Our student flight team enters a UAV competition every year and flies short survey practice between events. We need a fixed-wing UAV with twin propellers that the team can build, carry to a field and fly with two people.

1. Quantity: three aircraft a year.
2. Span 1400 mm, which is our competition class. Length at most 1.2 m.
3. Take-off mass under 4 kg with payload.
4. Payload: 300 g, carried inside and removable. The aircraft must stay in balance with and without it.
5. One hour in the air at about 60 km/h, with the payload.
6. It must stand a 3 g turn with the payload.
7. Supply: 14.8 V rechargeable packs, to suit our chargers.
8. It is launched by hand and lands on short grass. We have no runway or catapult.
9. The wings come off for transport and go on again without tools, in under two minutes a pair, electrical connections included.
10. Both motors must be made safe from outside, with radio and controls still live. The hand's grip point must be at least 150 mm from the propeller tips.
11. A forward camera with a live picture, and red and green side lights.
12. Dry weather, 0 to 35 °C, including time parked in the sun.
13. Cost: at most 1,000 euros an aircraft for bought parts and material. Any one-off costs are to be carried by the first three aircraft.

# The design

Places are in millimetres: X aft from the nose, Y to the right, Z up from the wing's chord plane.

**1. What one hour and 300 g ask for**

I start from 2.85 kg empty of payload, so 3.15 kg or 31 N in flight. At 60 km/h (16.7 m/s) and a guessed lift-to-drag ratio of 9, drag is 3.4 N, or 57 W. At 50% drive efficiency, with 10 W for electronics, that is about 125 W.

- Twelve 21700 cells, four in series and three in parallel, hold 14.8 V × 12.6 Ah = 186 Wh. Using 80% gives 71 minutes.
- Eight cells save 290 g but give about 52 minutes, so they lose.

The pack weighs 860 g and is the heaviest single item. It lies well forward, to balance the tail.

**2. Propellers that clear level ground**

The belly's lowest point is at Z -83 and the thrust line at Z -8.

- A 127 mm propeller reaches Z -71.5, 11.5 above the belly line.
- A 178 mm propeller would be more efficient, but would reach 14 below the belly and could strike the ground at any landing.

I take 127 mm propellers directly on 2306 outrunners of 2450 rpm/V. Each gives 9 N at 29,000 rpm. The shaft power is 0.09 N m × 3,037 rad/s = 273 W, for 25 A. Together they give 18 N, 0.58 of the weight.

**3. A tail of two panels**

A conventional tail needs three panels. A V-tail needs two, and with a symmetric section one set of printed shapes serves both sides. An inverted V would put its tips at Z -163, 80 below the belly. The panels therefore rise at 35 degrees from a hub on one 16 × 14 carbon boom.

At 25 m/s the tail can give about 15 N. With a lever of 260 to the collar, that is 3.9 N m on a section modulus of 166 mm³, or 23 MPa.

**4. Shells by printer, strength by tube**

Moulds for foam or laminate would fall on three aircraft and use up the cost limit. Filament printing needs none. A printed skin alone is a poor spar, so bought carbon tubes carry the bending.

- In a 3 g turn each panel passes 36 N to the pod, acting near Y 400.
- The pod's bearing is at Y 154, so the moment is 36 × 0.246 = 8.9 N m.
- The 10 × 8 main spar has a modulus of 58 mm³: 153 MPa, even with no help from the 8 × 6 rear spar. Carbon tube bears several times that.
- The main spar ends at Y 400. The lift outboard of it, 20 N at 150, is 3.0 N m. The glued 6 × 4 wing tube takes this at 176 MPa, and it overlaps the spar by 242.

Both spars run straight through the pod. That rules out dihedral, but needs no joiner.

**5. Wall thickness where the knocks come**

The shells are ASA. PLA would be stiffer and cheaper, but it softens near 60 °C, which a grey skin can reach in full sun. Wing and outer tail skins are 0.6, wingtips and inner tail panels 0.8, pod and hub 1.0, since the pod takes the landing. Small fittings such as trays, latches and horns are PETG. The motor mounts are ASA too, because the motor's base is hot.

The pod is split on its centreline and at X 192, 309, 385 and 514. Each wing is split at Y 322.5, 463 and 604. Each piece then fits a desktop printer and stands on a flat seam. The printer must be enclosed, since large thin ASA shells warp in cool air. The nacelle is parted at Y 322.5, so its lead duct is open until the next section covers it.

**6. Holding a motor on creeping plastic**

Each mount has a flat foot on a solid chin 3 thick. Two M3 screws tightened to 0.3 N m pull about 0.3 / (0.2 × 0.003) = 500 N each. Washers of 9 mm spread this to 9 MPa. At a friction of 0.3, the pair holds 300 N against 9 N of thrust. Creep and heat will relax this, but thrust needs only 9 / 0.3 = 30 N of the 1,000 N, and a shoulder screw on top clamps no plastic. The base's heat at full thrust is to be measured against the ASA's softening point before release.

**7. Wings that plug themselves in**

Loose plugs take time and get forgotten. One D-sub 7W2 at each root mates as the wing slides home. Its two 40 A contacts feed the motor and five small ones carry signals and 5 V. Each half floats 0.4, so only the spars carry the wing. Two sprung latches a side stop the wing sliding off. Pressing both levers' tails through 12 degrees frees it.

**8. Making it safe from outside**

Unplugging the battery would mean opening a hatch, and would kill the controls. Instead, a 70 A blade fuse sits in a well in the left flank, in the motors' branch only. Its ribbon loop, while it hangs, ends at Y -86 and the propeller's tip at Y -259: 173 apart. Radio, autopilot and servos are fed ahead of it.

**9. Control surfaces**

All four surfaces move 20 degrees either way. A 13 g servo gives 0.06 N m continuously and 0.18 at its peak. The 14 arm and 20 horn raise this to 0.086 and 0.257.

| Surface | Needed at 25 m/s (383 Pa, coefficient 0.2) |
|---|---|
| Aileron, 0.0141 m² × 0.054 m | 0.058 N m |
| Ruddervator, 0.0081 m² × 0.036 m | 0.022 N m |

The ailerons use a wire with a Z-bend. The ruddervators' hinges are swept against their servos, so their rods have ball links. Polyester leaves are the hinges.

**10. Current and leads**

Two motors at their 28 A limit and the electronics draw 58 A, and only at launch and in climbs. The 60 A battery connector has just 2 A to spare, too little to cover the limits' tolerance, so its heat in a long climb is to be checked and the limits lowered if need be. The battery socket is screwed to the pod, so a 40 N pull does not reach solder. Wing leads have slack in waves behind the wing tube, so that the root plug can be drawn out for soldering. Tail leads run inside the boom.

**Making**

- Filament printing: all shells, ribs, trays, latches and mounts.
- Resin printing: the two clear lenses.
- Wire work: latch springs, hatch springs, pushrods and threaded tail rods.
- Circuit boards: one power board and two lamp boards.
- Bought: carbon tubes, motors, propellers, controllers, servos, pack, autopilot, radio, camera, connectors and standard screws.

**Assembly and service**

1. Glue five sections into each pod half, lay formers, trays and boom socket in one, and close the other over them.
2. Draw the servo extensions through the boom, build the tail on it, plug in the servos, close the cone, and bolt the boom into the pod.
3. Fit boards, battery socket and nose.
4. Glue each wing over its tube, then fit aileron, servo, controller and motor.
5. Push the spars through and slide the wings on.
6. With the fuse out, strap in the battery and plug it in, fit the propellers and close the hatches. The fuse goes in last.

Servos come out from below on screwed covers or cradles. The motor controllers hang in the nacelles' open undersides, and the nose comes off with four screws.

**Check against the brief**

1. Three a year: met; nothing needs tooling.
2. Size: met, 1400 span and 1036 long.
3. Mass: 3.15 kg by estimate; to be weighed.
4. Payload and balance: there is a strap for 300 g at X 280. Balance is estimated at X 354 empty. The payload moves it 0.3 × 74 / 3.15 = 7 forward, ahead of an estimated neutral point at X 375. To be tested.
5. One hour at 60 km/h: 71 minutes by estimate; to be tested.
6. 3 g turn: the tubes meet it by calculation; the glued wing and the pod's root ribs are to be load tested.
7. 14.8 V: met.
8. Hand launch and grass landing: not met on grass; the launch is to be tested. This is the weakest point. Stall is near 12.8 m/s (0.28 m², lift coefficient 1.1), while a good throw gives 9 to 10. The motors add at most 18 / 3.15 = 5.7 m/s each second, so the aircraft sinks first and must be thrown hard and slightly upward. So that no blade turns beside the thrower's head, the autopilot is to be set to hold both motors still until 0.6 s after it feels the throw begin. A swing of 1.5 m up to 9.5 m/s takes 2 × 1.5 / 9.5 = 0.32 s, so the motors start 0.28 × 9.5 = 2.7 m from the hand. The hold is to be tried with the propellers off before the first throw; even without drag, the aircraft is below stall speed for 0.28 + (12.8 - 9.5) / 5.7 = 0.86 s. The height it costs is to be worked out against the hand's height, then tested; if it is too much, the wing or the thrust must grow. The 11.5 of propeller clearance holds only when level on flat ground; longer grass or a dropped wing will cost propellers. That is the price of a small, light drive, so each nacelle needs a skid that keeps the blades above short grass; its depth, its drag and the landing load it shifts from the pod to the wing are to be worked out.
9. Rigging: no tools or loose plugs, met; the two minutes are to be tested.
10. Making safe: not met. The fuse stops both motors, but the 150 holds only while the loop hangs, at 173. Pulled taut straight outward, the loop comes to about 140 from the tip. It lies almost abreast of the left propeller, so the hand pulls toward the blades and may jerk into them as the fuse lets go. The well must move to where the pull leads away from both propellers and the taut loop stays at least 150 from their tips; its place, and longer leads that keep clear of the compass in the pod's rear, are to be worked out. The model below still lacks this and the skids under 8, and both hold up its release. The launching hand, under the belly at Y 0, is 322.5 - 63.5 = 259 from the tips, which meets the 150.
11. Camera and lights: fitted; the picture link is to be tested.
12. Weather: to be tested. Parked in full sun, a grey skin can reach 60 °C. ASA softens near 100 °C, which leaves 100 - 60 = 40; it is less stiff than PLA, so the thin skins must prove themselves in the load test under 6. The PETG fittings soften near 80 °C, and the dark ones, such as the latches' bases, get hotter than the grey skin, so they are to be tested under load in the sun. Cold cells give less, so the hour under 5 isn't shown at 0 °C; the pack's capacity there is to be worked out from its data sheet.
13. Cost: not costed; bought parts, material and a third of any one-off costs are to be priced against the 1,000 euros before release. Printing without tools, stock tubes, hobby servos and the shared tail shapes serve it.

design.py (build123d, millimetres) builds the pieces and their assembly, and ends with product, the parts list, where each made piece names the folder of its shop programs. Its other words: bodies: what moves as one, the first standing still; joins: how the copies of a body hold; joints: a tree, each at 0 in the pose drawn; stops: copies that meet at the end of a range; loops: pins that close a linkage; springs: their two ends; cables: drawn only; order: each copy with the way it comes from, and how far; show: about six seconds of the product at work; yearly: how many are made in a year; spec: the ratings, loads, sizes and flows of such a product; drives: what moves each axis; tools: tool points with their payload; balances: it walks, flies, swims or balances. Part 1 of 4:

FILE: design.py
"""A printed twin-motor V-tail UAV of 1400 mm span.

Airframe pieces share the aircraft's datum: X aft from the nose, Y to the right, Z up from the wing's chord plane.
Tail panels lie in their own plane, with Y along the panel from the boom's axis.
"""

import math
from functools import cache

from build123d import *


# ---- Walls and fits
SKIN = 0.6  # wing and tail skins and webs, two fine beads
STOUT_SKIN = 0.8  # two full beads, on the wingtips and the inner tail panels, which take knocks
POD_WALL = 1.0  # two wide beads, since the pod takes the landing
RIB = 1.2  # ribs and bulkheads
EDGE = 1.0  # trailing edges end three beads thick
GLUE = 0.1  # bond line
STEP_PLAY = 0.12  # against a face that the layers leave stepped
LEAD_IN = 0.5  # chamfer at the mouth of a bore and the end of a tube
TIGHT = 0.04  # interference of plugs and the fuse
TUBE_PLAY = 0.2  # on a bore's diameter
SLIDE_PLAY = 0.3  # on the bores that a spar slides through
BUSH_L, SLEEVE_PLAY = 8, 0.4  # a tube bears in a round bush at each end of its sleeve, which between them is eight-sided and a little wider
GROOVE = (0.8, 0.4)  # width and depth of the centreline on hatches and hub
PIN_D, PIN_L = 2, 8  # ISO 2338 dowels between glued sections
INSERT_D, INSERT_L = 4, 4  # M3 heat-set insert
SMALL_INSERT_D, SMALL_INSERT_L = 3, 3  # M2
M3_CLEAR, M2_CLEAR, PILOT = 3.4, 2.3, 1.6
FAR = 2000

# ---- Aerofoils, as Bernstein weights of the upper (1) and lower (-1) side
E205 = {1: (0.159, 0.266, 0.198, 0.167, 0.156), -1: (-0.099, -0.042, -0.063, -0.020, -0.061)}
E205_CREST = {1: 0.32, -1: 0.18}
NACA0012 = {side: tuple(side * w for w in (0.171, 0.153, 0.163, 0.135, 0.145)) for side in (1, -1)}
WRAP, STEPS = 2.7, 16  # a section runs from -WRAP, under the trailing edge, round the nose to WRAP

# ---- Wing
ROOT_Y, ROOT_LE, ROOT_TE = 156, 285, 525
TIP_Y, TIP_LE, TIP_TE = 604, 315, 482
HALF_SPAN = 700
NACELLE_Y, WING_SEAM = 322.5, 463
ROOT_RIB = 2
CUFF = (1.4, 3)  # wall and length either side of the seam that has no rib; it fades into the skin over as much again
BED_TURN = 40  # the inner wing sections lie diagonally on the printer's bed
POD_HALF, WING_START = ROOT_Y - ROOT_RIB, ROOT_Y + ROOT_RIB
TIP_FRONT = ((TIP_Y, TIP_LE), (637, 315), (700, 347), (HALF_SPAN, 410))  # Bezier poles (Y, X)
TIP_BACK = ((TIP_Y, TIP_TE), (642, 480), (675, 479), (HALF_SPAN, 487))
TIP_ROWS = (TIP_Y, 619, 634, 648, 661, 672, 681, 688, 693, 697, 699, HALF_SPAN)
TIP_RISE = 22
LENS_Y, LENS_END, LENS_LEAN = 684, 423, 25
LAMP_X, LAMP_BOARD = 400, (30, 7, 1.0)
LAMP_PADS = (-12, -9.5)
SPAR_Z, SPAR_END = 5.5, 0.1  # height of the tubes; the main spar ends so far short of the cone that stops it
MAIN_SPAR = (350, 10, 800)  # station, diameter, length
REAR_SPAR = (420, 8, 600)
WING_TUBE = (364, 6, 435)
NOSE_WEB, MID_WEBS, ROOT_WEBS = ((333, -76),), ((382, 76), (404, -76)), ((392, 88), (453, 86))  # station, slope
WING_PINS = ((434, NACELLE_Y), (NOSE_WEB[0][0], WING_SEAM), (NOSE_WEB[0][0], TIP_Y), (MID_WEBS[1][0], TIP_Y))
STOUT_WEB = 0.9  # three beads, where a web carries a dowel or ends at the servo's bay
SPIGOT_WALL, SPIGOT_L = 1.2, 1.75  # round each spar, where it locates a root rib
SPIGOT_SLOT = 1.2  # the rib's rear hole is so much longer than wide, and only clocks it
LEAD_AT, LEAD_SLOT = (374.5, 8), (11.5, 6.5)  # where the servo and lamp leads pass the ribs; the slot passes a servo socket
ROOT_PLUG_AT = (391, 7)  # between the spars; it mates as the wing slides home
ROOT_BOSS, ROOT_WEB_Y = (7, 9), 203  # width and depth of the bosses for its screws; the web behind it starts here
SERVO_PLUG_Y = 444  # the aileron servo's own plug lies beside its bay
SLACK_X, SLACK_Y = (369, 389.5), (214, 298)  # the wing's leads lie in waves between these, so that the root plug and the servo's plug can be drawn out

# ---- Root connector: D-sub 7W2, shell size A to IEC 60807; height, width and depth
DSUB_FLANGE, DSUB_BACK, DSUB_NOSE, DSUB_SHROUD = (12.5, 39.1, 0.8), (10.7, 27.5, 4.5), (7.9, 24.7, 6.1), (8.4, 25.3, 5.9)
DSUB_SCREWS, DSUB_GAP = (-16.65, 16.65), 6.4  # its screws along the flange; between the mated flanges
DSUB_FLOAT = 0.4  # each half floats so far on its bushes, more than the spars' play, so that only the spars carry the wing
DSUB_POWER, DSUB_POWER_PIN = {"plus": (0, -6.85), "minus": (0, 6.85)}, (3.6, 4.4, 12)  # pin, solder cup, and the cup's end behind the flange
DSUB_SIGNALS = {"throttle ground": (1.4, -1.4), "throttle": (1.4, 1.4), "ground": (-1.4, -2.7), "5 V": (-1.4, 0), "aileron": (-1.4, 2.7)}
DSUB_SIGNAL_PIN = (1, 1.6, 7.5)

# ---- Control surfaces
THROW = 20
HINGE_GAP, HINGE_BEVEL = 1.0, 18
AILERON_X, AILERON_Z, AILERON_SWEEP = 452, 3, 4.4
AILERON_SEAM, AILERON_END, AILERON_HORN = 446, 583, 470.5
AILERON_LEAVES = (20, 95, 178, 238)  # along the hinge
LEAF, LEAF_FILM = (25, 20, 0.3), 0.1  # a polyester film between fleece faces that take the glue
LEAF_WALL = 0.9  # round the slots that take a pushrod's force
HORN_T, HORN_ARM, SERVO_ARM = 2, 20, 14
ROD_D, ROD_BEND, ROD_OFFSET, ROD_L, ROD_TAIL = 1.2, 1.8, 3.1, 61, 6
STOPPER_HALF = ROD_OFFSET - 0.1
TAIL_ROD_D, TAIL_ROD_THREAD = 2, 8
BALL_D, BALL_STAND, BALL_STUD, SOCKET_L, SOCKET_FLOOR = 4, 4, 4, 12, 5  # M2 ball link
WING_SERVO = (54, 2.3, -1)  # ahead of the hinge, above it, the way its output points
BAY_TILT, COVER_T = 1.8, 1.4  # the lower skin's slope at the bay
COVER_X, COVER_END = (-68, -29.5), 39.5
COVER_SCREWS = ((-35, -1), (-61, 35), (-37, 35))
HORN_LAND = 1  # the eye is countersunk to this, so that the Z-bend turns through it
HORN_TAB, HORN_HEEL = (5, 12), 18

# ---- Pod
POD_FRONT = ((0, 0), (20, 0), (80, 54), (69, 117), (76, 219), (72, 270), (138, 282), (POD_HALF, ROOT_LE))  # Bezier poles (Y, X)
POD_BACK = ((0, 673), (16, 673), (10, 623), (43, 566), (76, 540), (117, 533), (POD_HALF, ROOT_TE))
POD_ROWS = (0, 11.5, 20.5, 30.5, 40.5, 49.5, 57.5, 63.5, 68.5, 73, 77.5, 83, 90.5, 100, 111.5, 125, 139.5, POD_HALF)
SPINE = {1: (300, 32), -1: (290, -83)}  # highest and lowest point of the centre section
NOSE_Z, BOOM_Z = -28, 2
BLEND_Y, BLEND_POWER = 80, 2.8  # how the body fades into the wing root
TAIL_CONE = (36, {1: 96, -1: 70})  # width of the swell that carries the collar, and the factors that scale its height above and below
NOSE_END, RING_T = 81, 2
POD_SEAMS = (NOSE_END + RING_T, 192, 309, 385, 514, 650)
KEEL_T, KEEL_H, KEEL_PINS = 2.4, 8, (140, 345, 560)
INNER_RIB_Y = 86
SKIN_PINS = ((54, 1), (34, -1))  # in the front seam, against the skin: Y, upper or lower side
FRAME_PINS = ((POD_SEAMS[2], 38, -63), (POD_SEAMS[2], 70, 18), (POD_SEAMS[3], 85, -14), (POD_SEAMS[3], 150.5, -1.5),
              (POD_SEAMS[4], 24, 12), (POD_SEAMS[4], 20, -25))
PIN_BOSS = 6
FORMER_T = 5
TRAY_Z, TRAY_T, TRAY_HALF = -54, 2, 39
TRAY_TOP = TRAY_Z + TRAY_T
TRAY_ENDS = (92, 438)
GPS_AT = (497, 34, 4)  # beside the boom, well aft of all heavy leads
FUSE_AT, FUSE_YAW = (231, -63, -23), 10  # the floor of its well, in the left flank ahead of the wing; the fuse pulls out level
FUSE_WELL, FUSE_FLOOR = (54, 22, 4), 2.4  # length, height and corner radius; the fuse's head lies just below the skin

# ---- Hatches: half outlines (X, Y)
FRONT_HATCH = ((103, 0), (105, 14), (111, 26), (122, 36), (137, 41), (175, 46), (220, 49.5), (256, 51), (271, 49), (282, 41), (288.5, 28), (290, 14), (290, 0))
REAR_HATCH = ((332, 0), (332, 14), (332.5, 28), (337, 41), (347, 49), (362, 51), (400, 48.5), (440, 42), (468, 36), (483, 29), (492, 20), (496.5, 10), (498, 0))
HATCH_SEAMS = {FRONT_HATCH: 198, REAR_HATCH: 411}
HATCH_T, HATCH_GAP = 1.6, 0.5
HATCH_PULL = 55  # a hatch lifts at this slope, away from its tongue
LEDGE_W, LEDGE_T = 5, 2
KNOB_BACK, KNOB, BOLT_TRAVEL = 14, (14, 5, 13), 5  # knob's middle from the hatch's edge; its length, width and height
KNOB_THROAT, KNOB_LIP = 8, 1.5  # undercut at 45 degrees, so that the finger that draws the bolt lifts the hatch as hard
BOLT_W, BOLT_H, BOLT_NOSE, BOLT_TAIL = 7, 5, 11.3, 14
BOLT_TOP = -HATCH_T - LEDGE_T - 0.2
PEN_SPRING = dict(wire=0.4, outer=4.4, active_coils=12, free_length=25, fitted_length=18)

# ---- Wing latches: x outboard from the joint, z = 0 at the top
LATCH_STATIONS = (311, 453)
LATCH_L, LATCH_W, LATCH_H, LATCH_WALL, LATCH_FLOOR, LATCH_PROUD = 48, 19, 9, 2.4, 1.2, 0.8
LEVER_T, LEVER_TAIL, LEVER_TURN = 2.2, 13.7, 12
PIVOT = (-7, -4.8)
CATCH = (4, 9)  # the keeper's bar
COIL_WIRE, COIL_R, COIL_PITCH, COIL_LEG, COIL_PRELOAD = 0.6, 1.6, 0.7, 10, 30
COIL_SPREAD = (4.0, 6.3)  # of the upper and the lower leg
COIL_WRAP = 4.5 * 360 - sum(COIL_SPREAD)

# ---- Nose
DECK_END, DECK_Z, DECK_T = 53, -12, 2
NOSE_SCREWS = [(side * y, z) for y, z in ((18, -2), (27, -48)) for side in (1, -1)]  # (Y, Z)
NOSE_FLANGE, KEY_WAY = 2.4, 7  # the key reaches the upper screws by bores in the step, and the lower ones by channels
RING_BOSS, RING_PLAY = 2 * INSERT_D, (1.0, 0.4)  # round the upper and the lower bosses, which locate the ring
NOSE_GROOVE, NOSE_GROOVE_W = ((DECK_END, 26.5), (65, 26.5), (NOSE_END, 30)), 6.5  # (X, Y) on an arc from the step to the ring
NOSE_GROOVE_DEPTH = 2
CAMERA_X, CAMERA_W, BRACKET_T = 28, 19, 2.2
CAMERA_Z = DECK_Z + BRACKET_T + 1 + CAMERA_W / 2
CAMERA_BACK = 7.5
BRACKET_SCREWS = ((41, 12), (41, -12))
ANTENNA_D, ANTENNA_H, ANTENNA_LEAN = 12.6, 13, 33
ANTENNA_AT, ANTENNA_FOOT = (DECK_END, 36, -9), 28.5  # and the inner flank of its seat
SPACER_SLEEVE_D = 4  # outer diameter
SPACER_SLEEVE_BORE = 2.2  # clearance bore
SPACER_SLEEVE_L = 5  # length
SPACER_SLEEVE_EDGE = 0.2  # edge break
VIDEO_Z, VIDEO_HOLES, VIDEO_GAP = -30, 20, SPACER_SLEEVE_L  # the transmitter stands off the ring, in the air from the chin
VIDEO_H, VIDEO_SEAT = 10, 7.5  # over its fins, and under its screw heads

# ---- Nacelles
THRUST_Z = -8
MOTOR_X, MOUNT_T, NACELLE_STEP = 258.5, 3, 280
NECK_R, BAY_R, BAY_END = 14.5, 13, 336
INTAKE_X, INTAKE_H = (274.5, 283), 10  # one in each cheek, at the step
NACELLE_ROWS = ((NACELLE_STEP, THRUST_Z, 16), (308, THRUST_Z, 16), (336, THRUST_Z + 0.3, 15.8), (362, -5, 13.5), (388, 0, 9), (408, 4, 4))  # X, Z, radius
MOUNT_SCREW_X = 268
MOUNT_SCREW_Z = MOTOR_X - MOUNT_SCREW_X
MOUNT_PLUG_R, MOUNT_PLUG_L = BAY_R - 0.2, 12
MOUNT_FOOT = (20, 13.6)  # the plug's flat underside, which is clamped on the chin: width, and depth under the thrust line
CHIN_W, CHIN_T, CHIN_END = 25, 3, 298  # solid under the neck, with a screw in each half
CHIN_DEPTH, CHIN_EASE, CHIN_PLAY = MOUNT_FOOT[1] + CHIN_T, (2, 0.3), 0.5  # its front edge is eased ahead of the washers; play beside the foot
MOUNT_SCREW_Y, MOUNT_WASHER = 6, (9, 0.8)  # either side of the seam; at 0.3 N m a washer presses with 9 MPa
MOUNT_PEG = (4, 2)  # the shoulder of the screw on top, which seats on its insert and clamps no plastic
SHELF_X, SHELF_Z, SHELF_T = (289, 321), -17, 1.5  # the motor controller hangs under it, in the slipstream
TROUGH_X, TROUGH_W = (281, 335), 17.4  # open ahead of the shelf for the phases, and behind it for the supply and throttle leads
DUCT_W, DUCT = 7, ((334, -16), (366, -12), (378, -6.5), (384, -1), (384, 2), (369, 2), (369, -2), (365, -5.8), (334, -9))  # takes those leads under the spars
ESC_X, ESC, ESC_FINS = 305, (28, 14, 6), (21, 4)
TIE_X, TIE = 316.5, (2.5, 1)
BULLET_Z, BULLET_PITCH, BULLET_L = -9.5, 6.5, (12, 6)  # 3.5 mm bullets: the socket's and the plug's length
PROP_D, PROP_PITCH, PROP_HUB = 127, 102, (11.5, 6)
NUT_THREAD, NUT_H = 6.2, 10.5  # DIN 986 M5: to the top of its nylon ring, which the stud passes, and over its cap
BLADE = ((4, 7, 2.6), (12, 10, 2.0), (23, 13, 1.6), (36, 14, 1.3), (49, 11.5, 1.0), (58, 8, 0.8), (PROP_D / 2, 3, 0.5))  # radius, chord, thickness

# ---- Boom and tail
BOOM_X, BOOM_D, BOOM_L = 450, 16, 430
BOOM_BOLT_X, SOCKET_R, BOOM_NUT_DROP = 472, 10.5, 9.7
SOCKET_FLANGE = (32, 26, 2.4)  # a rim on the bulkhead centres and clocks it
BOOM_PIN_X, BOOM_PIN = 864, (3, 28)  # clocks the hub on the boom
COLLAR_D, COLLAR_L, COLLAR_SPIGOT = 29, 22, (20, 10)
CLAMP_X, CLAMP_DROP, CLAMP_W = 665, 13, 12
HUB_R, HUB_WALL, HUB_SEAMS = 16, 1.0, (793, 915, 1002, 1033)
HUB_KEY = 3  # clocks the rear length on the front one
DIHEDRAL = 35
TAIL_ROOT, TAIL_SEAM, TAIL_TIP, TAIL_END = 33, 159, 271, 287
TAIL_LE, TAIL_TE = (858, 949), (1002, 1034)  # at TAIL_ROOT and TAIL_TIP
TAIL_FRONT = ((TAIL_TIP, TAIL_LE[1]), (281, 952), (TAIL_END, 968), (TAIL_END, 992))
TAIL_TIP_ROWS = (TAIL_TIP, 275, 279, 282, 284.5, 286, 286.7, TAIL_END)
RUDDER_X, RUDDER_SWEEP, RUDDER_SEAM, RUDDER_END = 961, -10, 164, 260.5
RUDDER_LEAVES = (38, 102, 196)  # along the hinge
TAIL_TUBES = ((33, 260), (17.5, 250))  # ahead of the hinge, length
TAIL_TUBE_D, TAIL_TUBE_START = 4, 14
TAIL_SERVO_X = 901
HUB_WINDOW = (899, 18, 8)  # under each servo, so that its mated plug can be drawn out by the lead: X, length, width
TAIL_PLUG_AT = (975, 9, -2)  # where each servo's own lead meets its extension, in the hub
CRADLE, CRADLE_SCREWS = (12.8, 63, 1.6), (6, 27.7)  # under each tail servo; its screws lie so far inboard of the ears, and fore and aft

# ---- Equipment
BATTERY_X, BATTERY = 96, (145, 64, 43)  # twelve 21700 cells; against the stop it balances the aircraft at X 354, and it trims 8 forward
BATTERY_END, BATTERY_STOP = BATTERY_X + BATTERY[0], (6, 44, 11)
PAD_X, PAD = 168, (100, 40, 3)  # hook-and-loop under the pack
STRAP_X, STRAP = (142, 212), (20, 1.5)
PAYLOAD_X = 280  # strapped down behind the stop; or it takes the place of four cells
XT60, XT60_NOSE, XT60_FLANGE, XT60_SCREWS = (15.6, 8.1, 16), 7, (34, 15.8, 2.5), (-12.5, 12.5)  # the panel type has a flange for two M3 screws
XT60_AT, XT60_TILT, XT60_CHEEK = (282, 23, 8), 30, 8  # the battery's socket hangs on two cheeks behind the front hatch's rim, and faces out of the opening
POST_H = 5
POWER_X, POWER_BOARD, POWER_HOLES = 356, (38, 62, 1.6), (29, 53)
POWER_PADS = {"battery": ((-13, 0), (-13, 13)), "right": ((4.5, 24), (-3.5, 24)), "left": ((4.5, -24), (-3.5, -24)),
              "pilot": ((3, 11.5), (3, 14)), "regulator": ((-4.2, 11.5), (-4.2, 14)), "fuse": ((-5.6, -10), (1.6, -10))}  # plus and minus, or in and out
POWER_DRILLS = {"battery": 3.2, "right": 2.2, "left": 2.2, "pilot": 1.0, "regulator": 1.0, "fuse": 4.3}
XH_H = 7  # JST XH sockets, for the flight controller and the regulator
PILOT_X, PILOT_BOARD, PILOT_HOLES = 412, (54, 37, 1.6), 30.5
HEADER_X, HEADER_WAYS, HEADER_H = 22.5, 8, 3
REGULATOR_AT, RECEIVER_AT = (322, 14), (398, 28.5)
LEAD_PLUG, LEAD_SOCKET = (7.6, 2.5, 14), (9.6, 4.2, 8)  # the socket reaches so far behind the plug
FUSE_BODY, FUSE_HEAD, FUSE_BLADE, FUSE_PITCH = (29.2, 7, 21.6), (8.9, 3), (8, 0.8, 12.7), 16.3  # maxi blade fuse to ISO 8820-3, 34.3 over its blades
FUSE_HOLDER, FUSE_FLANGE, FUSE_SCREWS, FUSE_SUNK = (34, 14, 20), (52, 18, 4), (-22, 22), 5  # its mouth takes so much of the fuse's body
FUSE_LOOP = (6, 0.4, 36)  # ribbon's width and thickness, and how far it hangs
PILOT_PORTS = {"satellite": (-8, -7), "video": (-8, 7), "radio": (5, 7)}
PILOT_PORT_H = 6

# ---- Hobby servo, 13 g
SERVO_L, SERVO_W, SERVO_EARS, SERVO_EAR_T, SERVO_HOLES = 22.8, 12.2, 32.3, 2.5, 27.8
SERVO_UP, SERVO_DOWN, SERVO_AXIS = 6.8, 15.9, 6.1
SERVO_BOSS, SERVO_BOSS_H, SERVO_ARM_T = 11.6, 4, 1.5
SERVO_SPLINE, SERVO_SPLINE_H, SERVO_TEETH = 4.8, 3, 21
SERVO_MID = SERVO_AXIS - SERVO_L / 2
SERVO_ARM_Z = 13.5
SERVO_SCREWS = (SERVO_MID - SERVO_HOLES / 2, SERVO_MID + SERVO_HOLES / 2)
SERVO_POST = (2.2, 2.6, 3.2, 6.5)  # from a screw: toward the case, away from it, upward; and its depth under the ear
SERVO_LEAD = (SERVO_AXIS, 0, 4 - SERVO_DOWN)
RUDDER_HORN = TAIL_ROOT + SERVO_ARM_Z
COVER_TOP = WING_SERVO[1] - SERVO_W / 2

# ---- Outrunner 2306
MOTOR_D, MOTOR_H, MOTOR_BASE, MOTOR_STATOR, MOTOR_STACK = 29, 18.3, 24.9, 23, 6
MOTOR_SHAFT, MOTOR_STUD, MOTOR_SEAT, MOTOR_HOLES, MOTOR_DEEP = 5, 13, 11, 16, 3.5
MOTOR_SCREWS = [(a * MOTOR_HOLES / 8**0.5, b * MOTOR_HOLES / 8**0.5) for a in (1, -1) for b in (1, -1)]

CUT, KEEP = Mode.SUBTRACT, Mode.INTERSECT
UP = (Align.CENTER, Align.CENTER, Align.MIN)
DOWN = (Align.CENTER, Align.CENTER, Align.MAX)


# ======== Lines of the skin
def bernstein(weights, t):
    n = len(weights) - 1
    return sum(w * math.comb(n, i) * t**i * (1 - t) ** (n - i) for i, w in enumerate(weights))


def last_where(holds, low, high):
    for _ in range(36):
        middle = (low + high) / 2
        low, high = (middle, high) if holds(middle) else (low, middle)
    return low


def mix(a, b, share):
    return a + (b - a) * share


@cache
def station(poles, y):
    """Where a plan outline crosses y."""
    ys, xs = zip(*poles)
    return bernstein(xs, last_where(lambda t: bernstein(ys, t) < abs(y), 0, 1))


def ordinate(weights, f):
    return math.sqrt(f) * (1 - f) * bernstein(weights, f)


def fraction(k):
    return (1 - math.cos(k)) / (1 - math.cos(WRAP))


def foil_point(foil, front, back, y, k, z=0.0, full=1.0):
    side, f = (1 if k > 0 else -1), min(fraction(k), 1)
    return Vector(mix(front, back, f), y, z + full * (back - front) * ordinate(foil[side], f) + side * f * EDGE / 2)


def wing_point(y, k):
    share = (y - ROOT_Y) / (TIP_Y - ROOT_Y)
    return foil_point(E205, mix(ROOT_LE, TIP_LE, share), mix(ROOT_TE, TIP_TE, share), y, k)


def tip_point(y, k):
    share = max(y - TIP_Y, 0) / (HALF_SPAN - TIP_Y)
    return foil_point(E205, station(TIP_FRONT, y), station(TIP_BACK, y), y, k, TIP_RISE * share**3, math.sqrt(max(1 - 0.9 * share**24, 0.1)))


def tail_point(y, k):
    share = (y - TAIL_ROOT) / (TAIL_TIP - TAIL_ROOT)
    if y <= TAIL_TIP:
        return foil_point(NACA0012, mix(*TAIL_LE, share), mix(*TAIL_TE, share), y, k)
    out = (y - TAIL_TIP) / (TAIL_END - TAIL_TIP)
    return foil_point(NACA0012, station(TAIL_FRONT, y), mix(*TAIL_TE, share), y, k, full=math.sqrt(max(1 - 0.9 * out**4, 0.1)))


def pod_point(y, k):
    """Each section is the wing root's aerofoil blended with the body's side view, by its share of the body."""
    side, share = (1 if k > 0 else -1), math.exp(-((abs(y) / BLEND_Y) ** BLEND_POWER))
    front, back, chord = station(POD_FRONT, y), station(POD_BACK, y), ROOT_TE - ROOT_LE
    x, crest = mix(front, back, fraction(k)), E205_CREST[side]
    height = ordinate(E205[side], crest)
    crest_x, crest_z = mix(ROOT_LE + chord * crest, SPINE[side][0], share), mix(chord * height, SPINE[side][1], share)
    if x < crest_x:
        f = (x - front) / (crest_x - front)
        full = mix(ordinate(E205[side], f * crest) / height, math.sqrt(f * (2 - f)), share)
        return Vector(x, y, mix(NOSE_Z * share, crest_z, full))
    f = min((x - crest_x) / (back - crest_x), 1)
    full = mix(ordinate(E205[side], mix(crest, 1, f)) / height, (1 - f * f) * (1 - 0.5 * f * f), share)
    swell = TAIL_CONE[1][side] * math.exp(-((y / TAIL_CONE[0]) ** 2)) * f**5 * (math.sqrt(1.01 - f) - 0.1)
    return Vector(x, y, mix(BOOM_Z * share + side * EDGE / 2, crest_z, full) + side * swell)


def outward(point, y, k):
    return (point(y, k + 0.01) - point(y, k - 0.01)).cross(point(y + 0.1, k) - point(y - 0.1, k)).normalized()


def skin_row(point, y, wall, flat=True):
    """The section at y, drawn in by a wall."""
    last = last_where(lambda k: (point(y, k) - point(y, -k)).length > 2 * wall + 1.5, 1.5, WRAP) if wall else WRAP
    points = [point(y, k) - outward(point, y, k) * wall for k in (last * i / STEPS for i in range(-STEPS, STEPS + 1))]
    if flat:
        points = [Vector(p.X, y, p.Z) for p in points]
    return Wire([Edge.make_spline(points, parameters=list(range(len(points)))), Edge.make_line(points[-1], points[0])])


@cache
def skin(point, rows, wall=0.0):
    """The solid lofted through the sections at rows; with a wall, the room inside it."""
    return Solid.make_loft([skin_row(point, y, wall, y in (rows[0], rows[-1])) for y in rows])


def pod_skin(wall=0.0):
    return skin(pod_point, tuple(-y for y in POD_ROWS[:0:-1]) + POD_ROWS, wall)


def on_skin(point, x, y, side=1):
    """The plane that touches a skin's upper or lower side at (x, y), with its x aft."""
    k = side * last_where(lambda k: point(y, side * k).X < x, 0, WRAP)
    return Plane(point(y, k), (point(y, k + side * 0.01) - point(y, k - side * 0.01)).normalized(), outward(point, y, k))


def block(xs=(-FAR, FAR), ys=(-FAR, FAR), zs=(-FAR, FAR)):
    (x0, x1), (y0, y1), (z0, z1) = sorted(xs), sorted(ys), sorted(zs)
    return Solid.make_box(x1 - x0, y1 - y0, z1 - z0, Plane((x0, y0, z0)))


def rod(start, way, d, length):
    return Solid.make_cylinder(d / 2, length, Plane(start, z_dir=way))


def taper(start, way, d, end_d):
    """A cone of 45 degrees, which closes a bore without support."""
    return Solid.make_cone(d / 2, end_d / 2, (d - end_d) / 2, Plane(start, z_dir=way))


def octagon(flats):
    with BuildSketch() as shape:
        RegularPolygon(flats / 2, 8, major_radius=False)
    return shape.sketch


def sleeve_room(plane, d, span):
    """Between the bushes of a sleeve that runs along the plane's z; round a glued tube, epoxy fills it"""
    with BuildPart() as room:
        with BuildSketch(plane.offset(span[0] + BUSH_L)):
            add(octagon(d + SLEEVE_PLAY))
        extrude(amount=span[1] - span[0] - 2 * BUSH_L)
    return room.part


def lead_in(mouth, way, d, size=LEAD_IN):
    """The chamfer at the mouth of a bore that runs along way."""
    return taper(Vector(mouth) - Vector(way) * 0.2, way, d + 2 * size + 0.4, d - 0.4)


def about(middle, width):
    return middle - width / 2, middle + width / 2


def side_view(y):
    """Sketches (X, Z) at y; it extrudes inboard."""
    return Plane.XZ.offset(-y)


def front_view(x):
    """Sketches (Y, Z) at x; it extrudes aft."""
    return Plane.YZ.offset(x)


def profile(*corners, radius=0.0):
    with BuildSketch() as shape:
        area = sum(a[0] * b[1] - a[1] * b[0] for a, b in zip(corners, corners[1:] + corners[:1]))
        Polygon(*(corners if area > 0 else corners[::-1]), align=None)
        if radius:
            fillet(shape.vertices(), radius)
    return shape.sketch


def both_sides(*half):
    return (*half, *((-y, z) for y, z in reversed(half)))


def gabled(ys, z):
    """The room between two spanwise places, ending in 45 degree ridges at height z, so that a cell closes without a bridge."""
    reach = min(30, (ys[1] - ys[0]) / 2 - 1)
    with BuildPart() as room:
        with BuildSketch(front_view(0)):
            add(profile((ys[0], z), (ys[0] + reach, z - reach), (ys[1] - reach, z - reach), (ys[1], z), (ys[1] - reach, z + reach), (ys[0] + reach, z + reach)))
        extrude(amount=FAR)
    return room.part


def left(piece):
    return mirror(piece, Plane.XZ)


# ======== Places, on the right side
def hinge_x(x, sweep, along):
    return x - along * math.tan(math.radians(sweep))


AILERON = Pos(AILERON_X, NACELLE_Y, AILERON_Z) * Rot(0, 0, AILERON_SWEEP)  # y along the hinge
RUDDER = Pos(RUDDER_X, TAIL_ROOT, 0) * Rot(0, 0, RUDDER_SWEEP)  # in the panel
PANEL = Pos(0, 0, BOOM_Z) * Rot(DIHEDRAL, 0, 0)
WING_LINK = AILERON * Pos(0, (AILERON_HORN - NACELLE_Y) / math.cos(math.radians(AILERON_SWEEP)), 0) * Rot(0, -BAY_TILT, 0)  # on the hinge, in the horn's plane
TAIL_LINK = Pos(hinge_x(RUDDER_X, RUDDER_SWEEP, SERVO_ARM_Z), RUDDER_HORN, 0)
TAIL_SERVO = (TAIL_LINK.position.X - TAIL_SERVO_X, 1, 1)
BALLS = (Vector(-TAIL_SERVO[0], -BALL_STAND, TAIL_SERVO[1] - SERVO_ARM), Vector(0, -BALL_STAND - HORN_T / 2, -HORN_ARM))  # on the arm and on the horn
TAIL_ROD_L = round((BALLS[1] - BALLS[0]).length - 2 * (SOCKET_FLOOR + 1))
MOTOR = Plane((MOTOR_X, NACELLE_Y, THRUST_Z), (0, 1, 0), (-1, 0, 0)).location
MOUNT = MOTOR * Rot(0, 0, 90)  # x downward
ROOT_SOCKET = Plane((ROOT_PLUG_AT[0], POD_HALF, ROOT_PLUG_AT[1]), (0, 0, 1), (0, 1, 0)).location  # on the stub's end; x up, y aft
ROOT_PLUG = ROOT_SOCKET * Pos(0, 0, DSUB_GAP + 2 * DSUB_FLANGE[2]) * Rot(180, 0, 0)  # sunk in the wing's root
BATTERY_PAIR = Pos(XT60_AT) * Rot(0, XT60_TILT, 0) * Plane.YZ.location  # z into the socket
LENS = Pos(LAMP_X, LENS_Y, on_skin(tip_point, LAMP_X, LENS_Y).origin.Z / 2 + on_skin(tip_point, LAMP_X, LENS_Y, -1).origin.Z / 2) * Rot(LENS_LEAN - 90, 0, 0)
LAMP_DEPTH = 3
ANTENNA = Pos(ANTENNA_AT) * Rot(-ANTENNA_LEAN, 0, 0)
FUSE = Pos(FUSE_AT) * Rot(0, 0, -FUSE_YAW) * Plane.XZ.location  # x aft, y up, z out of the flank
SEAM_PINS = [*((POD_SEAMS[1], p.Y, p.Z) for p in (on_skin(pod_point, POD_SEAMS[1], *at).offset(0.2 - PIN_BOSS / 2 - POD_WALL / 2).origin for at in SKIN_PINS)), *FRAME_PINS]
CRADLE_SEAT = Plane((TAIL_SERVO_X - SERVO_MID, TAIL_ROOT, TAIL_SERVO[1] - SERVO_W / 2), (0, -1, 0), (0, 0, 1)).location  # in the panel; x inboard
LATCHES = [Plane(top.offset(LATCH_PROUD).origin, (0, 1, 0), (top.z_dir.X, 0, top.z_dir.Z)).location
           for top in (on_skin(wing_point, x, ROOT_Y) for x in LATCH_STATIONS)]
BOLTS = {FRONT_HATCH: on_skin(pod_point, FRONT_HATCH[-1][0] - KNOB_BACK, 0).location,  # x toward the ledge
         REAR_HATCH: on_skin(pod_point, REAR_HATCH[0][0] + KNOB_BACK, 0).location * Rot(0, 0, 180)}
TONGUES = {FRONT_HATCH: on_skin(pod_point, FRONT_HATCH[0][0], 0).location * Rot(0, 0, 180),
           REAR_HATCH: on_skin(pod_point, REAR_HATCH[-1][0], 0).location}
PULLS = {outline: Vector(way * math.cos(math.radians(HATCH_PULL)), 0, math.sin(math.radians(HATCH_PULL))) for outline, way in ((FRONT_HATCH, 1), (REAR_HATCH, -1))}
POWER = Pos(POWER_X, 0, TRAY_TOP + POST_H)
PILOT_PLACE = Pos(PILOT_X, 0, TRAY_TOP + POST_H)
POSTS = [(x + a * dx / 2, b * dy / 2) for x, dx, dy in ((POWER_X, *POWER_HOLES), (PILOT_X, PILOT_HOLES, PILOT_HOLES)) for a in (-1, 1) for b in (1, -1)]


def across(place):
    """The same place on the left side, for a piece that is symmetric about its own XZ plane."""
    plane = Plane(place)
    return Plane(*(Vector(v.X, -v.Y, v.Z) for v in (plane.origin, plane.x_dir, plane.z_dir))).location


def servo_place(ahead, rise, way):
    return Plane((-ahead, -way * SERVO_ARM_Z, rise), (-1, 0, 0), (0, way, 0)).location


def arm_place(ahead, rise, way):
    return Plane((-ahead, -way * SERVO_ARM_Z, rise), (0, 0, -1), (0, way, 0)).location


def rod_place(ahead, rise, way):
    return Plane((0, 0, -HORN_ARM), (-ahead, 0, rise - SERVO_ARM + HORN_ARM), (0, way, 0)).location


def stopper_place(ahead, rise, way):
    return rod_place(ahead, rise, way) * Pos(math.hypot(ahead, rise - SERVO_ARM + HORN_ARM), 0, -ROD_OFFSET)


# ======== Pod
def hatch_prism(outline, inset, slanted=False):
    """The room above a hatch's outline, made smaller by inset; slanted, it leans the way the hatch lifts."""
    ring = Edge.make_spline([Vector(x, y) for x, y in (*outline, *((x, -y) for x, y in outline[-2:0:-1]))], periodic=True)
    points = [ring @ (i / 48) + (ring % (i / 48)).cross(Vector(0, 0, 1)) * inset for i in range(25)]
    rise = PULLS[outline] / PULLS[outline].Z if slanted else Vector(0, 0, 1)
    if slanted:
        points = [p - Vector(rise.X, 0) * on_skin(pod_point, p.X, p.Y).origin.Z for p in points]
    points += [Vector(p.X, -p.Y) for p in points[-2:0:-1]]
    return Solid.extrude(Face(Wire([Edge.make_spline(points, periodic=True)])), rise * 50)


@cache
def over_skin(outline, inset, depth):
    """All over a hatch's outline, down to depth under the skin."""
    with BuildPart() as cap:
        add(hatch_prism(outline, inset))
        add(Pos(0, 0, -depth) * pod_skin(), mode=CUT)
    return cap.part


def latch_pocket(floor=0.0):
    return block(about(0, LATCH_L + 2 * GLUE), about(0, LATCH_W + 2 * GLUE), (-LATCH_H - floor, 10))


def latch_pads():
    """The walls round the latch pockets; the rear one reaches the lower skin."""
    pads = []
    for place, depth in zip(LATCHES, (LATCH_H + RIB, 20)):
        half = LATCH_L / 2 + RIB
        with BuildPart() as pad:
            with BuildSketch(Plane.XZ):
                add(profile((-half, 3), (-half, -depth), (half, -depth), (half + depth + 4, 3)))
            extrude(amount=LATCH_W / 2 + RIB, both=True)
        pads.append(place * pad.part)
    return pads


def root_window(place, sizes, span):
    """Room round a root connector's body or flange, in which it floats"""
    with BuildPart() as window:
        with BuildSketch(Plane(place).offset(span[0])):
            RectangleRounded(*(size + 2 * (DSUB_FLOAT + GLUE) for size in sizes[:2]), 1)
        extrude(amount=span[1] - span[0])
    return window.part


def root_pilots(place):
    return [place * rod((0, y, 0.5), (0, 0, -1), PILOT, ROOT_BOSS[1] - 0.5) for y in DSUB_SCREWS]


def spigot_d(spar):
    return spar[1] + SLIDE_PLAY + 2 * SPIGOT_WALL


def spar_spigots(face, way, flare=0.0):
    """A bush round each spar, which stands out of a root face into its rib; in the wing it flares out of the sleeve"""
    with BuildPart() as spigots:
        for spar in (MAIN_SPAR, REAR_SPAR):
            r = spigot_d(spar) / 2
            with BuildSketch(Plane((spar[0], face, SPAR_Z), (0, way, 0), (0, 0, 1))):
                add(profile((-7, 0), (SPIGOT_L, 0), (SPIGOT_L, r - 0.3), (SPIGOT_L - 0.3, r), (-4, r), (-7, r - flare)))
            revolve(axis=Axis((spar[0], face, SPAR_Z), (0, 1, 0)))
    return spigots.part


def spar_lead_ins(face, way):
    return [lead_in((x, face + way * SPIGOT_L, SPAR_Z), (0, -way, 0), d + SLIDE_PLAY, 0.3) for x, d, _ in (MAIN_SPAR, REAR_SPAR)]


def keel():
    """The flange along the belly's seam, with gaps for the formers."""
    first, last = POD_SEAMS[0] - 2, POD_SEAMS[5] - 30
    line = [on_skin(pod_point, mix(first, last, i / 12), 0, -1).offset(-KEEL_H).origin for i in range(13)]
    with BuildPart() as flange:
        with BuildSketch(Plane.XZ):
            with BuildLine():
                top = Spline(*[(p.X, p.Z) for p in line])
                Polyline(top @ 1, (line[-1].X, -100), (line[0].X, -100), top @ 0)
            make_face()
            with Locations((POD_SEAMS[1], 0), (POD_SEAMS[3], 0)):
                Rectangle(FORMER_T + 1, FAR, mode=CUT)
        extrude(amount=KEEL_T, both=True)
    return flange.part


def keel_pins():
    return [on_skin(pod_point, x, 0, -1).offset(-KEEL_H / 2 - 0.4).origin for x in KEEL_PINS]


def pod_frames():
    """Bulkheads, ribs, shelves and bosses of the right half"""
    front, _, shoulder, _, rear, _ = POD_SEAMS
    with BuildPart() as frames:
        with BuildSketch(front_view(front - 2)):
            Rectangle(160, 160)
            with Locations((0, -23)):
                Ellipse(50, 21.5, mode=CUT)
            with Locations(NOSE_SCREWS[0]):
                Circle(RING_BOSS / 2 + 3)
        extrude(amount=2 + RIB)
        with BuildSketch(front_view(shoulder)):
            Rectangle(2 * ROOT_Y, 200)
            add(profile(*both_sides((46, TRAY_Z), (80, -19), (80, 11), (22, 19)), radius=4), mode=CUT)
            with Locations((16, -68)):
                SlotOverall(22, 12, mode=CUT)
            with Locations((107, 3)):
                SlotOverall(32, 12, mode=CUT)
        extrude(amount=RIB, both=True)
        with BuildSketch(front_view(rear)):
            Rectangle(2 * ROOT_Y, 200)
            with Locations((10, -23), (32, -6)):
                Circle(6, mode=CUT)
        extrude(amount=RIB, both=True)
        with BuildSketch(side_view(INNER_RIB_Y)):
            with Locations(((shoulder + rear) / 2, 0)):
                Rectangle(rear - shoulder, 100)
            with Locations((332, 0), (370.5, 0)):
                RectangleRounded(19, 28, 4, mode=CUT)
            with Locations((401, 0), (442, 0), (464, 0)):
                Circle(8, mode=CUT)
        extrude(amount=2 * RIB)
        with BuildSketch(front_view(rear)):  # rim round the boom socket's flange
            with Locations((0, BOOM_Z)):
                RectangleRounded(*(size + 2 * GLUE + 3.2 for size in SOCKET_FLANGE[:2]), 5.7)
                RectangleRounded(*(size + 2 * GLUE for size in SOCKET_FLANGE[:2]), 4.1, mode=CUT)
        extrude(amount=-RIB - SOCKET_FLANGE[2])
        add(block(about(shoulder, 18), about(0, 2 * TRAY_HALF), (TRAY_Z - 1.6, TRAY_Z)))
        add(block((front, TRAY_ENDS[0] + 8), about(0, 36), (TRAY_Z - 1.6, TRAY_Z)))
        add([rod((x - PIN_L / 2 - 1, y, z), (1, 0, 0), PIN_BOSS, PIN_L + 2) for x, y, z in SEAM_PINS])
        add([ROOT_SOCKET * rod((0, y, 0), (0, 0, -1), *ROOT_BOSS) for y in DSUB_SCREWS])
        add(keel())
    return frames.part


@cache
def pod_half():
    """The right half of the pod from nose ring to collar, before it is parted at the seams."""
    first, last = POD_SEAMS[0], POD_SEAMS[5]
    with BuildPart() as room:
        add(pod_skin(POD_WALL))
        add(block((first - 1, last - COLLAR_SPIGOT[1]), (-1, POD_HALF - RIB)), mode=KEEP)
        add(pod_frames(), mode=CUT)
        add(latch_pads(), mode=CUT)
        for outline in HATCH_SEAMS:
            add(over_skin(outline, -3, HATCH_T + LEDGE_T), mode=CUT)
    with BuildPart() as half:
        add(pod_skin())
        add(block((first, last), (0, FAR)), mode=KEEP)
        add(room.part, mode=CUT)
        for outline in HATCH_SEAMS:
            add(hatch_prism(outline, LEDGE_W), mode=CUT)
            add(over_skin(outline, 0, HATCH_T), mode=CUT)
        add(spar_spigots(POD_HALF, 1))
    return half.part


def pod_holes():
    first, last = POD_SEAMS[0], POD_SEAMS[5]
    with BuildPart() as holes:
        add([root_window(ROOT_SOCKET, DSUB_BACK, (-ROOT_BOSS[1] - 1, 1)), *root_pilots(ROOT_SOCKET)])
        add([rod((x, INNER_RIB_Y - 5, SPAR_Z), (0, 1, 0), d + SLIDE_PLAY, ROOT_Y) for x, d, _ in (MAIN_SPAR, REAR_SPAR)])
        add(spar_lead_ins(POD_HALF, 1))
        add([place * latch_pocket() for place in LATCHES])
        add([rod((x - PIN_L / 2 - 0.2, y, z), (1, 0, 0), PIN_D + 2 * GLUE, PIN_L + 0.4) for x, y, z in SEAM_PINS])
        add([rod(p - Vector(0, 3, 0), (0, 1, 0), PIN_D + 2 * GLUE, 6) for p in keel_pins()])
        add([rod((first - 1, y, z), (1, 0, 0), RING_BOSS + play, 8) for (y, z), play in zip(NOSE_SCREWS[::2], RING_PLAY)])
        add(rod((POD_SEAMS[4] - 3, 0, BOOM_Z), (1, 0, 0), BOOM_D + SLIDE_PLAY, 6))
        add(lead_in((POD_SEAMS[4] + RIB, 0, BOOM_Z), (-1, 0, 0), BOOM_D + SLIDE_PLAY, 0.6))
        add(rod((last - COLLAR_SPIGOT[1] - 1, 0, BOOM_Z), (1, 0, 0), COLLAR_SPIGOT[0] + TUBE_PLAY, 20))
        with BuildSketch(on_skin(pod_point, 540, 16, -1)):  # cooling air leaves here
            SlotOverall(26, 8)
        extrude(amount=4, both=True)
    return holes.part


@cache
def pod_section(number):
    with BuildPart() as section:
        add(pod_half())
        add(block(POD_SEAMS[number:number + 2]), mode=KEEP)
        add(pod_holes(), mode=CUT)
    return section.part


def make_pod_front_right():
    return pod_section(0)


def make_pod_front_left():
    return left(pod_section(0))


def make_pod_shoulder_right():
    section, seat, half, bulkhead = pod_section(1), XT60_FLANGE[2] + STEP_PLAY, XT60_FLANGE[1] / 2, POD_SEAMS[2] - RIB / 2
    heel, toe, top = ((BATTERY_PAIR * Pos(0, y, z)).position for y, z in ((-half, seat + INSERT_L + 2), (-half, seat), (2 * half, seat)))
    with BuildPart() as cheeks:  # they lead the battery plug's push and pull into the deck and the bulkhead
        for y in XT60_SCREWS:
            with BuildSketch(side_view(XT60_AT[1] + y)):
                add(profile(*[(p.X, p.Z) for p in (heel, toe, top)], (top.X, 40), (bulkhead, 40), (bulkhead, top.Z)))
            extrude(amount=XT60_CHEEK / 2, both=True)
        add(pod_skin(POD_WALL / 2), mode=KEEP)
        add([BATTERY_PAIR * rod((y, 0, 0), (0, 0, 1), INSERT_D, seat + INSERT_L + 1.5) for y in XT60_SCREWS], mode=CUT)
    with BuildPart() as part:
        add([section, cheeks.part])
    return part.part


def make_pod_shoulder_left():
    (length, height, corner), section, reach = FUSE_WELL, left(pod_section(1)), 45
    with BuildPart() as well:
        with BuildSketch(Plane(FUSE).offset(-FUSE_FLOOR)):
            RectangleRounded(length + 2 * RIB, height + 2 * RIB, corner + RIB)
        extrude(amount=reach)
        add(pod_skin(POD_WALL / 2), mode=KEEP)
    with BuildPart() as part:
        add([section, well.part])
        with BuildSketch(Plane(FUSE)):
            RectangleRounded(length, height, corner)
        extrude(amount=reach, mode=CUT)
        with BuildSketch(Plane(FUSE)):
            Rectangle(*(size + SLIDE_PLAY for size in FUSE_HOLDER[:2]))
            with Locations(*[(x, 0) for x in FUSE_SCREWS]):
                Circle(M3_CLEAR / 2)
        extrude(amount=-FUSE_FLOOR - 1, mode=CUT)
    return part.part


def make_pod_middle_right():
    return pod_section(2)


def make_pod_middle_left():
    return left(pod_section(2))


def make_pod_rear_right():
    x, y, z = GPS_AT
    section = pod_section(3)
    with BuildPart() as part:
        add(section)
        add(block((x - 12, POD_SEAMS[4] - RIB / 2), about(y, 24), (z - 1.6, z - GLUE)))  # the satellite receiver's shelf
    return part.part


def make_pod_rear_left():
    return left(pod_section(3))


def make_pod_tail_right():
    return pod_section(4)


def make_pod_tail_left():
    return left(pod_section(4))


def former(x, top, opening, window_z):
    """Laps a seam from inside, ties the halves together and carries a tray"""
    with BuildPart() as part:
        add(pod_skin(POD_WALL + GLUE))
        add(block(about(x, FORMER_T), zs=(-FAR, top)), mode=KEEP)
        with BuildSketch(front_view(x)):
            add(profile(*both_sides(*opening), radius=5))
            with Locations((-15, window_z), (15, window_z)):
                SlotOverall(24, 7)
            with Locations(*[(side * (y + 10), z) for at, y, z in SEAM_PINS if at == x for side in (1, -1)]):  # passes the dowels' bosses
                SlotCenterToCenter(20, PIN_BOSS + 0.6)
        extrude(amount=FORMER_T, both=True, mode=CUT)
    return part.part


def make_front_former():
    return former(POD_SEAMS[1], 10, ((46, TRAY_Z), (63, -37), (72, -14), (70, 0), (58, 20)), -62)


def make_rear_former():
    return former(POD_SEAMS[3], -30, ((41, TRAY_Z), (80, -20)), -62)


def make_battery_tray():
    first, last = TRAY_ENDS[0], POD_SEAMS[2] - 0.2
    with BuildPart() as tray:
        with BuildSketch(Plane.XY.offset(TRAY_Z)):
            add(profile(*[(x, y) for y, x in both_sides((17, first), (TRAY_HALF, first + 32), (TRAY_HALF, last))], radius=3))
            with Locations(*[(x, side * (BATTERY[1] + STRAP[1]) / 2) for x in (*STRAP_X, PAYLOAD_X) for side in (1, -1)]):
                RectangleRounded(STRAP[0] + 0.3, STRAP[1] + 1.5, 0.5, mode=CUT)
            with Locations(*[(x, y) for x in (*STRAP_X, sum(STRAP_X) / 2, PAYLOAD_X) for y in (-14, 14)]):
                Circle(10, mode=CUT)
        extrude(amount=TRAY_T)
        with BuildSketch(Plane.XZ):  # the stop that takes the pack's weight in a throw
            foot, _, height = BATTERY_STOP
            add(profile((BATTERY_END, TRAY_TOP), (BATTERY_END + foot, TRAY_TOP), (BATTERY_END + 2, TRAY_TOP + height), (BATTERY_END, TRAY_TOP + height)))
        extrude(amount=BATTERY_STOP[1] / 2, both=True)
    return tray.part

def make_board_tray():
    first, last = POD_SEAMS[2] + 0.2, TRAY_ENDS[1]
    with BuildPart() as tray:
        with BuildSketch(Plane.XY.offset(TRAY_Z)):
            add(profile(*[(x, y) for y, x in both_sides((TRAY_HALF - 2, first), (TRAY_HALF - 2, last - 30), (20, last))], radius=3))
            with Locations((POWER_X, 0), (PILOT_X, 0)):
                SlotOverall(30, 22, rotation=90, mode=CUT)
        extrude(amount=TRAY_T)
        with Locations(*[(x, y, TRAY_TOP) for x, y in POSTS]):
            Cylinder(INSERT_D, POST_H, align=UP)
            Cylinder(INSERT_D / 2, POST_H, align=UP, mode=CUT)
    return tray.part


def make_root_rib():
    with BuildPart() as rib:
        with BuildSketch(side_view(ROOT_Y)):
            add(side_view(ROOT_Y).to_local_coords(skin(wing_point, (ROOT_Y, TIP_Y)).faces().sort_by(Axis.Y)[0]))
            with Locations((MAIN_SPAR[0], SPAR_Z)):
                Circle(spigot_d(MAIN_SPAR) / 2 + GLUE, mode=CUT)
            with Locations((REAR_SPAR[0], SPAR_Z)):
                SlotCenterToCenter(SPIGOT_SLOT, spigot_d(REAR_SPAR) + 2 * GLUE, mode=CUT)
            with Locations((333, SPAR_Z)):
                SlotOverall(16, 12, mode=CUT)
        extrude(amount=ROOT_RIB)
        add(root_window(ROOT_SOCKET, DSUB_FLANGE, (-1, ROOT_RIB + 1)), mode=CUT)
        add([place * latch_pocket() for place in LATCHES], mode=CUT)
    return rib.part


# ======== Hatches
@cache
def hatch(outline):
    first, last, seam = outline[0][0], outline[-1][0], HATCH_SEAMS[outline]
    pad_top, heel = BOLT_TOP + 0.1, Vector(-LEDGE_W - 0.3, -HATCH_T - LEDGE_T)
    pull = Plane(TONGUES[outline]).to_local_coords(TONGUES[outline].position + PULLS[outline])
    root, toe = (heel + Vector(pull.X, pull.Z) * reach for reach in (6, -5))
    with BuildPart() as lip:  # the flanges where the two lengths are glued
        add(block(about(seam, 3 * RIB), about(0, 72), (0, 50)))
        add(Pos(0, 0, -HATCH_T - 4) * pod_skin(), mode=CUT)
    with BuildPart() as lid:
        add(over_skin(outline, HATCH_GAP, HATCH_T))
        add(hatch_prism(outline, 0.15, True), mode=KEEP)  # bevels its edge from below, at the bolt's end
        add(lip.part)
        with BuildSketch(Plane(TONGUES[outline] * Plane.XZ.location)):  # tongue under the ledge
            add(profile((root.X - 10, root.Y), (root.X, root.Y), (toe.X, toe.Y), (toe.X, toe.Y - 1), (toe.X - 3, toe.Y - 1)))
        extrude(amount=5, both=True)
        with BuildSketch(Plane(BOLTS[outline] * Plane.XZ.location)):  # pad for the bolt's guide
            add(profile((-40, 1), (5, 1), (2.5, pad_top), (-34, pad_top)))
        extrude(amount=BOLT_W / 2 + 3, both=True)
        add(pod_skin(), mode=KEEP)
        add(BOLTS[outline] * block((-KNOB[0] / 2 - BOLT_TRAVEL - 0.1, KNOB[0] / 2 + 0.1), about(0, KNOB[1] + 0.5), (-6, 3)), mode=CUT)
        with BuildSketch(Plane.XZ):
            with BuildLine():
                floor = Spline(*[(p.X, p.Z) for p in (on_skin(pod_point, mix(first - 2, last + 2, i / 8), 0).offset(-GROOVE[1]).origin for i in range(9))])
                Polyline(floor @ 1, (last + 2, 50), (first - 2, 50), floor @ 0)
            make_face()
        extrude(amount=GROOVE[0] / 2, both=True, mode=CUT)
    return lid.part


def hatch_length(outline, end):
    with BuildPart() as length:
        add(hatch(outline))
        add(block((HATCH_SEAMS[outline], end)), mode=KEEP)
    return length.part


def make_front_hatch_fore():
    return hatch_length(FRONT_HATCH, 0)


def make_front_hatch_aft():
    return hatch_length(FRONT_HATCH, FAR)


def make_rear_hatch_fore():
    return hatch_length(REAR_HATCH, 0)


def make_rear_hatch_aft():
    return hatch_length(REAR_HATCH, FAR)


def make_hatch_bolt():
    low = BOLT_TOP - BOLT_H
    with BuildPart() as bolt:
        with BuildSketch(Plane.XZ):  # the ramp under its nose rides over the ledge, and the one on top draws the hatch down
            add(profile((-BOLT_TAIL, BOLT_TOP), (BOLT_NOSE - 2, BOLT_TOP), (BOLT_NOSE, BOLT_TOP - 0.4), (BOLT_NOSE, BOLT_TOP - 0.8), (BOLT_NOSE - 4, low), (-BOLT_TAIL, low)))
        extrude(amount=BOLT_W / 2, both=True)
        with BuildSketch(Plane.XY.offset(BOLT_TOP)):
            RectangleRounded(KNOB[0], KNOB[1], 1.5)
        extrude(amount=KNOB[2] - BOLT_TOP)
        with BuildSketch(Plane.XZ):  # the finger hook
            edge, lip = KNOB[0] / 2, KNOB[2] - KNOB_LIP
            add(profile((edge + 1, 0), (edge - KNOB_THROAT, 2), (edge - KNOB_THROAT, lip - KNOB_THROAT), (edge + 1, lip + 1)))
        extrude(amount=KNOB[1], both=True, mode=CUT)
        with Locations(*[(x, 0, KNOB[2]) for x in (-3.5, 0, 3.5)]):
            Box(1.2, KNOB[1], 1.2, mode=CUT)
    return bolt.part


def make_bolt_guide():
    top, low, seat = BOLT_TOP + 0.1, BOLT_TOP - BOLT_H - 0.2, -BOLT_TAIL - PEN_SPRING["fitted_length"]
    with BuildPart() as guide:
        add(block((seat - 2, 1.2), about(0, BOLT_W + 5), (low - 1.5, top)))
        add(block((-BOLT_TAIL - BOLT_TRAVEL - 0.5, 7), about(0, BOLT_W + 0.5), (low, top)), mode=CUT)
        add(block((seat, 0), about(0, PEN_SPRING["outer"] + 0.7), (low, top)), mode=CUT)
    return guide.part


def make_pen_spring():
    with BuildPart() as spring:
        Cylinder(PEN_SPRING["outer"] / 2, PEN_SPRING["fitted_length"], align=UP)
        Cylinder(PEN_SPRING["outer"] / 2 - PEN_SPRING["wire"], PEN_SPRING["fitted_length"], align=UP, mode=CUT)
    return spring.part


# ======== Nose
def screw_channels(screws, way, wall=0.0):
    """From each screw up (1) or down (-1) through the skin"""
    with BuildPart() as channels:
        with BuildSketch(front_view(NOSE_END - NOSE_FLANGE + 2 * wall)):
            with Locations(*[(y, z + way * 15) for y, z in screws]):
                SlotCenterToCenter(30, KEY_WAY + 2 * wall, rotation=90)
        extrude(amount=-NOSE_END)
    return channels.part


def nose_grooves():
    """Two curved grooves in the crown, whose floors follow the skin."""
    with BuildPart() as grooves:
        with BuildSketch(Plane.XY.offset(DECK_Z)):
            SlotArc(Edge.make_three_point_arc(*NOSE_GROOVE), NOSE_GROOVE_W)
            mirror(about=Plane.XZ)
        extrude(amount=30)
        add(Pos(0, 0, -NOSE_GROOVE_DEPTH) * pod_skin(), mode=CUT)
    return grooves.part


def groove_backs():
    """The crown is thicker under the grooves"""
    ys = NOSE_SCREWS[0][0], NOSE_GROOVE[-1][1] + NOSE_GROOVE_W / 2 + RIB
    with BuildPart() as backs:
        add([block((DECK_END, NOSE_END), [side * y for y in ys], (DECK_Z, 30)) for side in (1, -1)])
        add(Pos(0, 0, -NOSE_GROOVE_DEPTH - RIB) * pod_skin(), mode=CUT)
    return backs.part


def antenna_places():
    return ANTENNA, across(ANTENNA)


def make_nose():
    upper, lower = NOSE_SCREWS[:2], NOSE_SCREWS[2:]
    with BuildPart() as seats:  # they lie under the antennas, clear of the grooves' mouths
        add([place * rod((0, 0, 0), (0, 0, -1), ANTENNA_D, 10) for place in antenna_places()])
        add(block(ys=about(0, 2 * ANTENNA_FOOT)), mode=CUT)
    with BuildPart() as room:
        add(pod_skin(POD_WALL))
        add(block((4.5, NOSE_END - NOSE_FLANGE)), mode=KEEP)
        add(block((-2, DECK_END + DECK_T), zs=(DECK_Z - DECK_T, FAR)), mode=CUT)
        add([screw_channels(upper, 1, RIB), screw_channels(lower, -1, RIB), groove_backs()], mode=CUT)
        add([place * rod((0, 0, -4), (0, 0, 1), ANTENNA_D + 3.6, 20) for place in antenna_places()], mode=CUT)
        add([rod((x, y, DECK_Z), (0, 0, -1), 8, INSERT_L + 2) for x, y in BRACKET_SCREWS], mode=CUT)
    with BuildPart() as deck:
        add(block((-2, DECK_END), zs=(DECK_Z, FAR)))
        add(seats.part, mode=CUT)
    with BuildPart() as nose:
        add(pod_skin())
        add(block((-1, NOSE_END)), mode=KEEP)
        add(room.part, mode=CUT)
        add(deck.part, mode=CUT)
        add([screw_channels(lower, -1), nose_grooves()], mode=CUT)
        add([rod((NOSE_END - NOSE_FLANGE, y, z), (-1, 0, 0), KEY_WAY, NOSE_END - DECK_END) for y, z in upper], mode=CUT)
        with BuildSketch(front_view(NOSE_END + 1)):  # opening in the flange
            with Locations((0, VIDEO_Z + 2)):
                RectangleRounded(40, 42, 4)
            with Locations((0, -23)):
                Ellipse(49, 18)
            with Locations(*upper):
                Circle(KEY_WAY, mode=CUT)
            with Locations(*NOSE_SCREWS):
                Circle(M3_CLEAR / 2)
        extrude(amount=-NOSE_FLANGE - 1.5, mode=CUT)
        with Locations(*antenna_places()):
            Cylinder(ANTENNA_D / 2 + 0.2, 30, align=UP, mode=CUT)
            Cylinder(3.2 + GLUE, 10, align=DOWN, mode=CUT)
        add([rod((x, y, DECK_Z), (0, 0, -1), INSERT_D, INSERT_L + 3) for x, y in BRACKET_SCREWS], mode=CUT)
        add(rod((BRACKET_SCREWS[0][0] + 1, 0, DECK_Z), (0, 0, -1), 6, 4), mode=CUT)  # camera lead
        with BuildSketch(on_skin(pod_point, 14, 0, -1)):  # cooling air enters under the chin
            SlotOverall(22, 8, rotation=90)
        extrude(amount=5, both=True, mode=CUT)
    return nose.part


def make_nose_ring():
    with BuildPart() as ring:
        add(pod_skin())
        add(block((NOSE_END, NOSE_END + RING_T)), mode=KEEP)
        with BuildSketch(front_view(NOSE_END + RING_T)):
            with Locations(*NOSE_SCREWS):
                Circle(RING_BOSS / 2)
        extrude(amount=INSERT_L)
        with BuildSketch(front_view(NOSE_END + RING_T)):  # for the video transmitter
            with Locations((0, VIDEO_Z)):
                with GridLocations(VIDEO_HOLES, VIDEO_HOLES, 2, 2):
                    Circle(SMALL_INSERT_D + 0.5)
        extrude(amount=SMALL_INSERT_L - 1)
        with BuildSketch(front_view(NOSE_END)):
            with Locations((-33, -23), (33, -23)):
                RectangleRounded(30, 28, 10)
            with Locations((0, -4)):
                SlotOverall(22, 12)
            with Locations((0, VIDEO_Z)):
                Circle(7)
                with GridLocations(VIDEO_HOLES, VIDEO_HOLES, 2, 2):
                    Circle(SMALL_INSERT_D / 2)
            with Locations(*NOSE_SCREWS):
                Circle(INSERT_D / 2)
        extrude(amount=RING_T + INSERT_L, mode=CUT)
    return ring.part
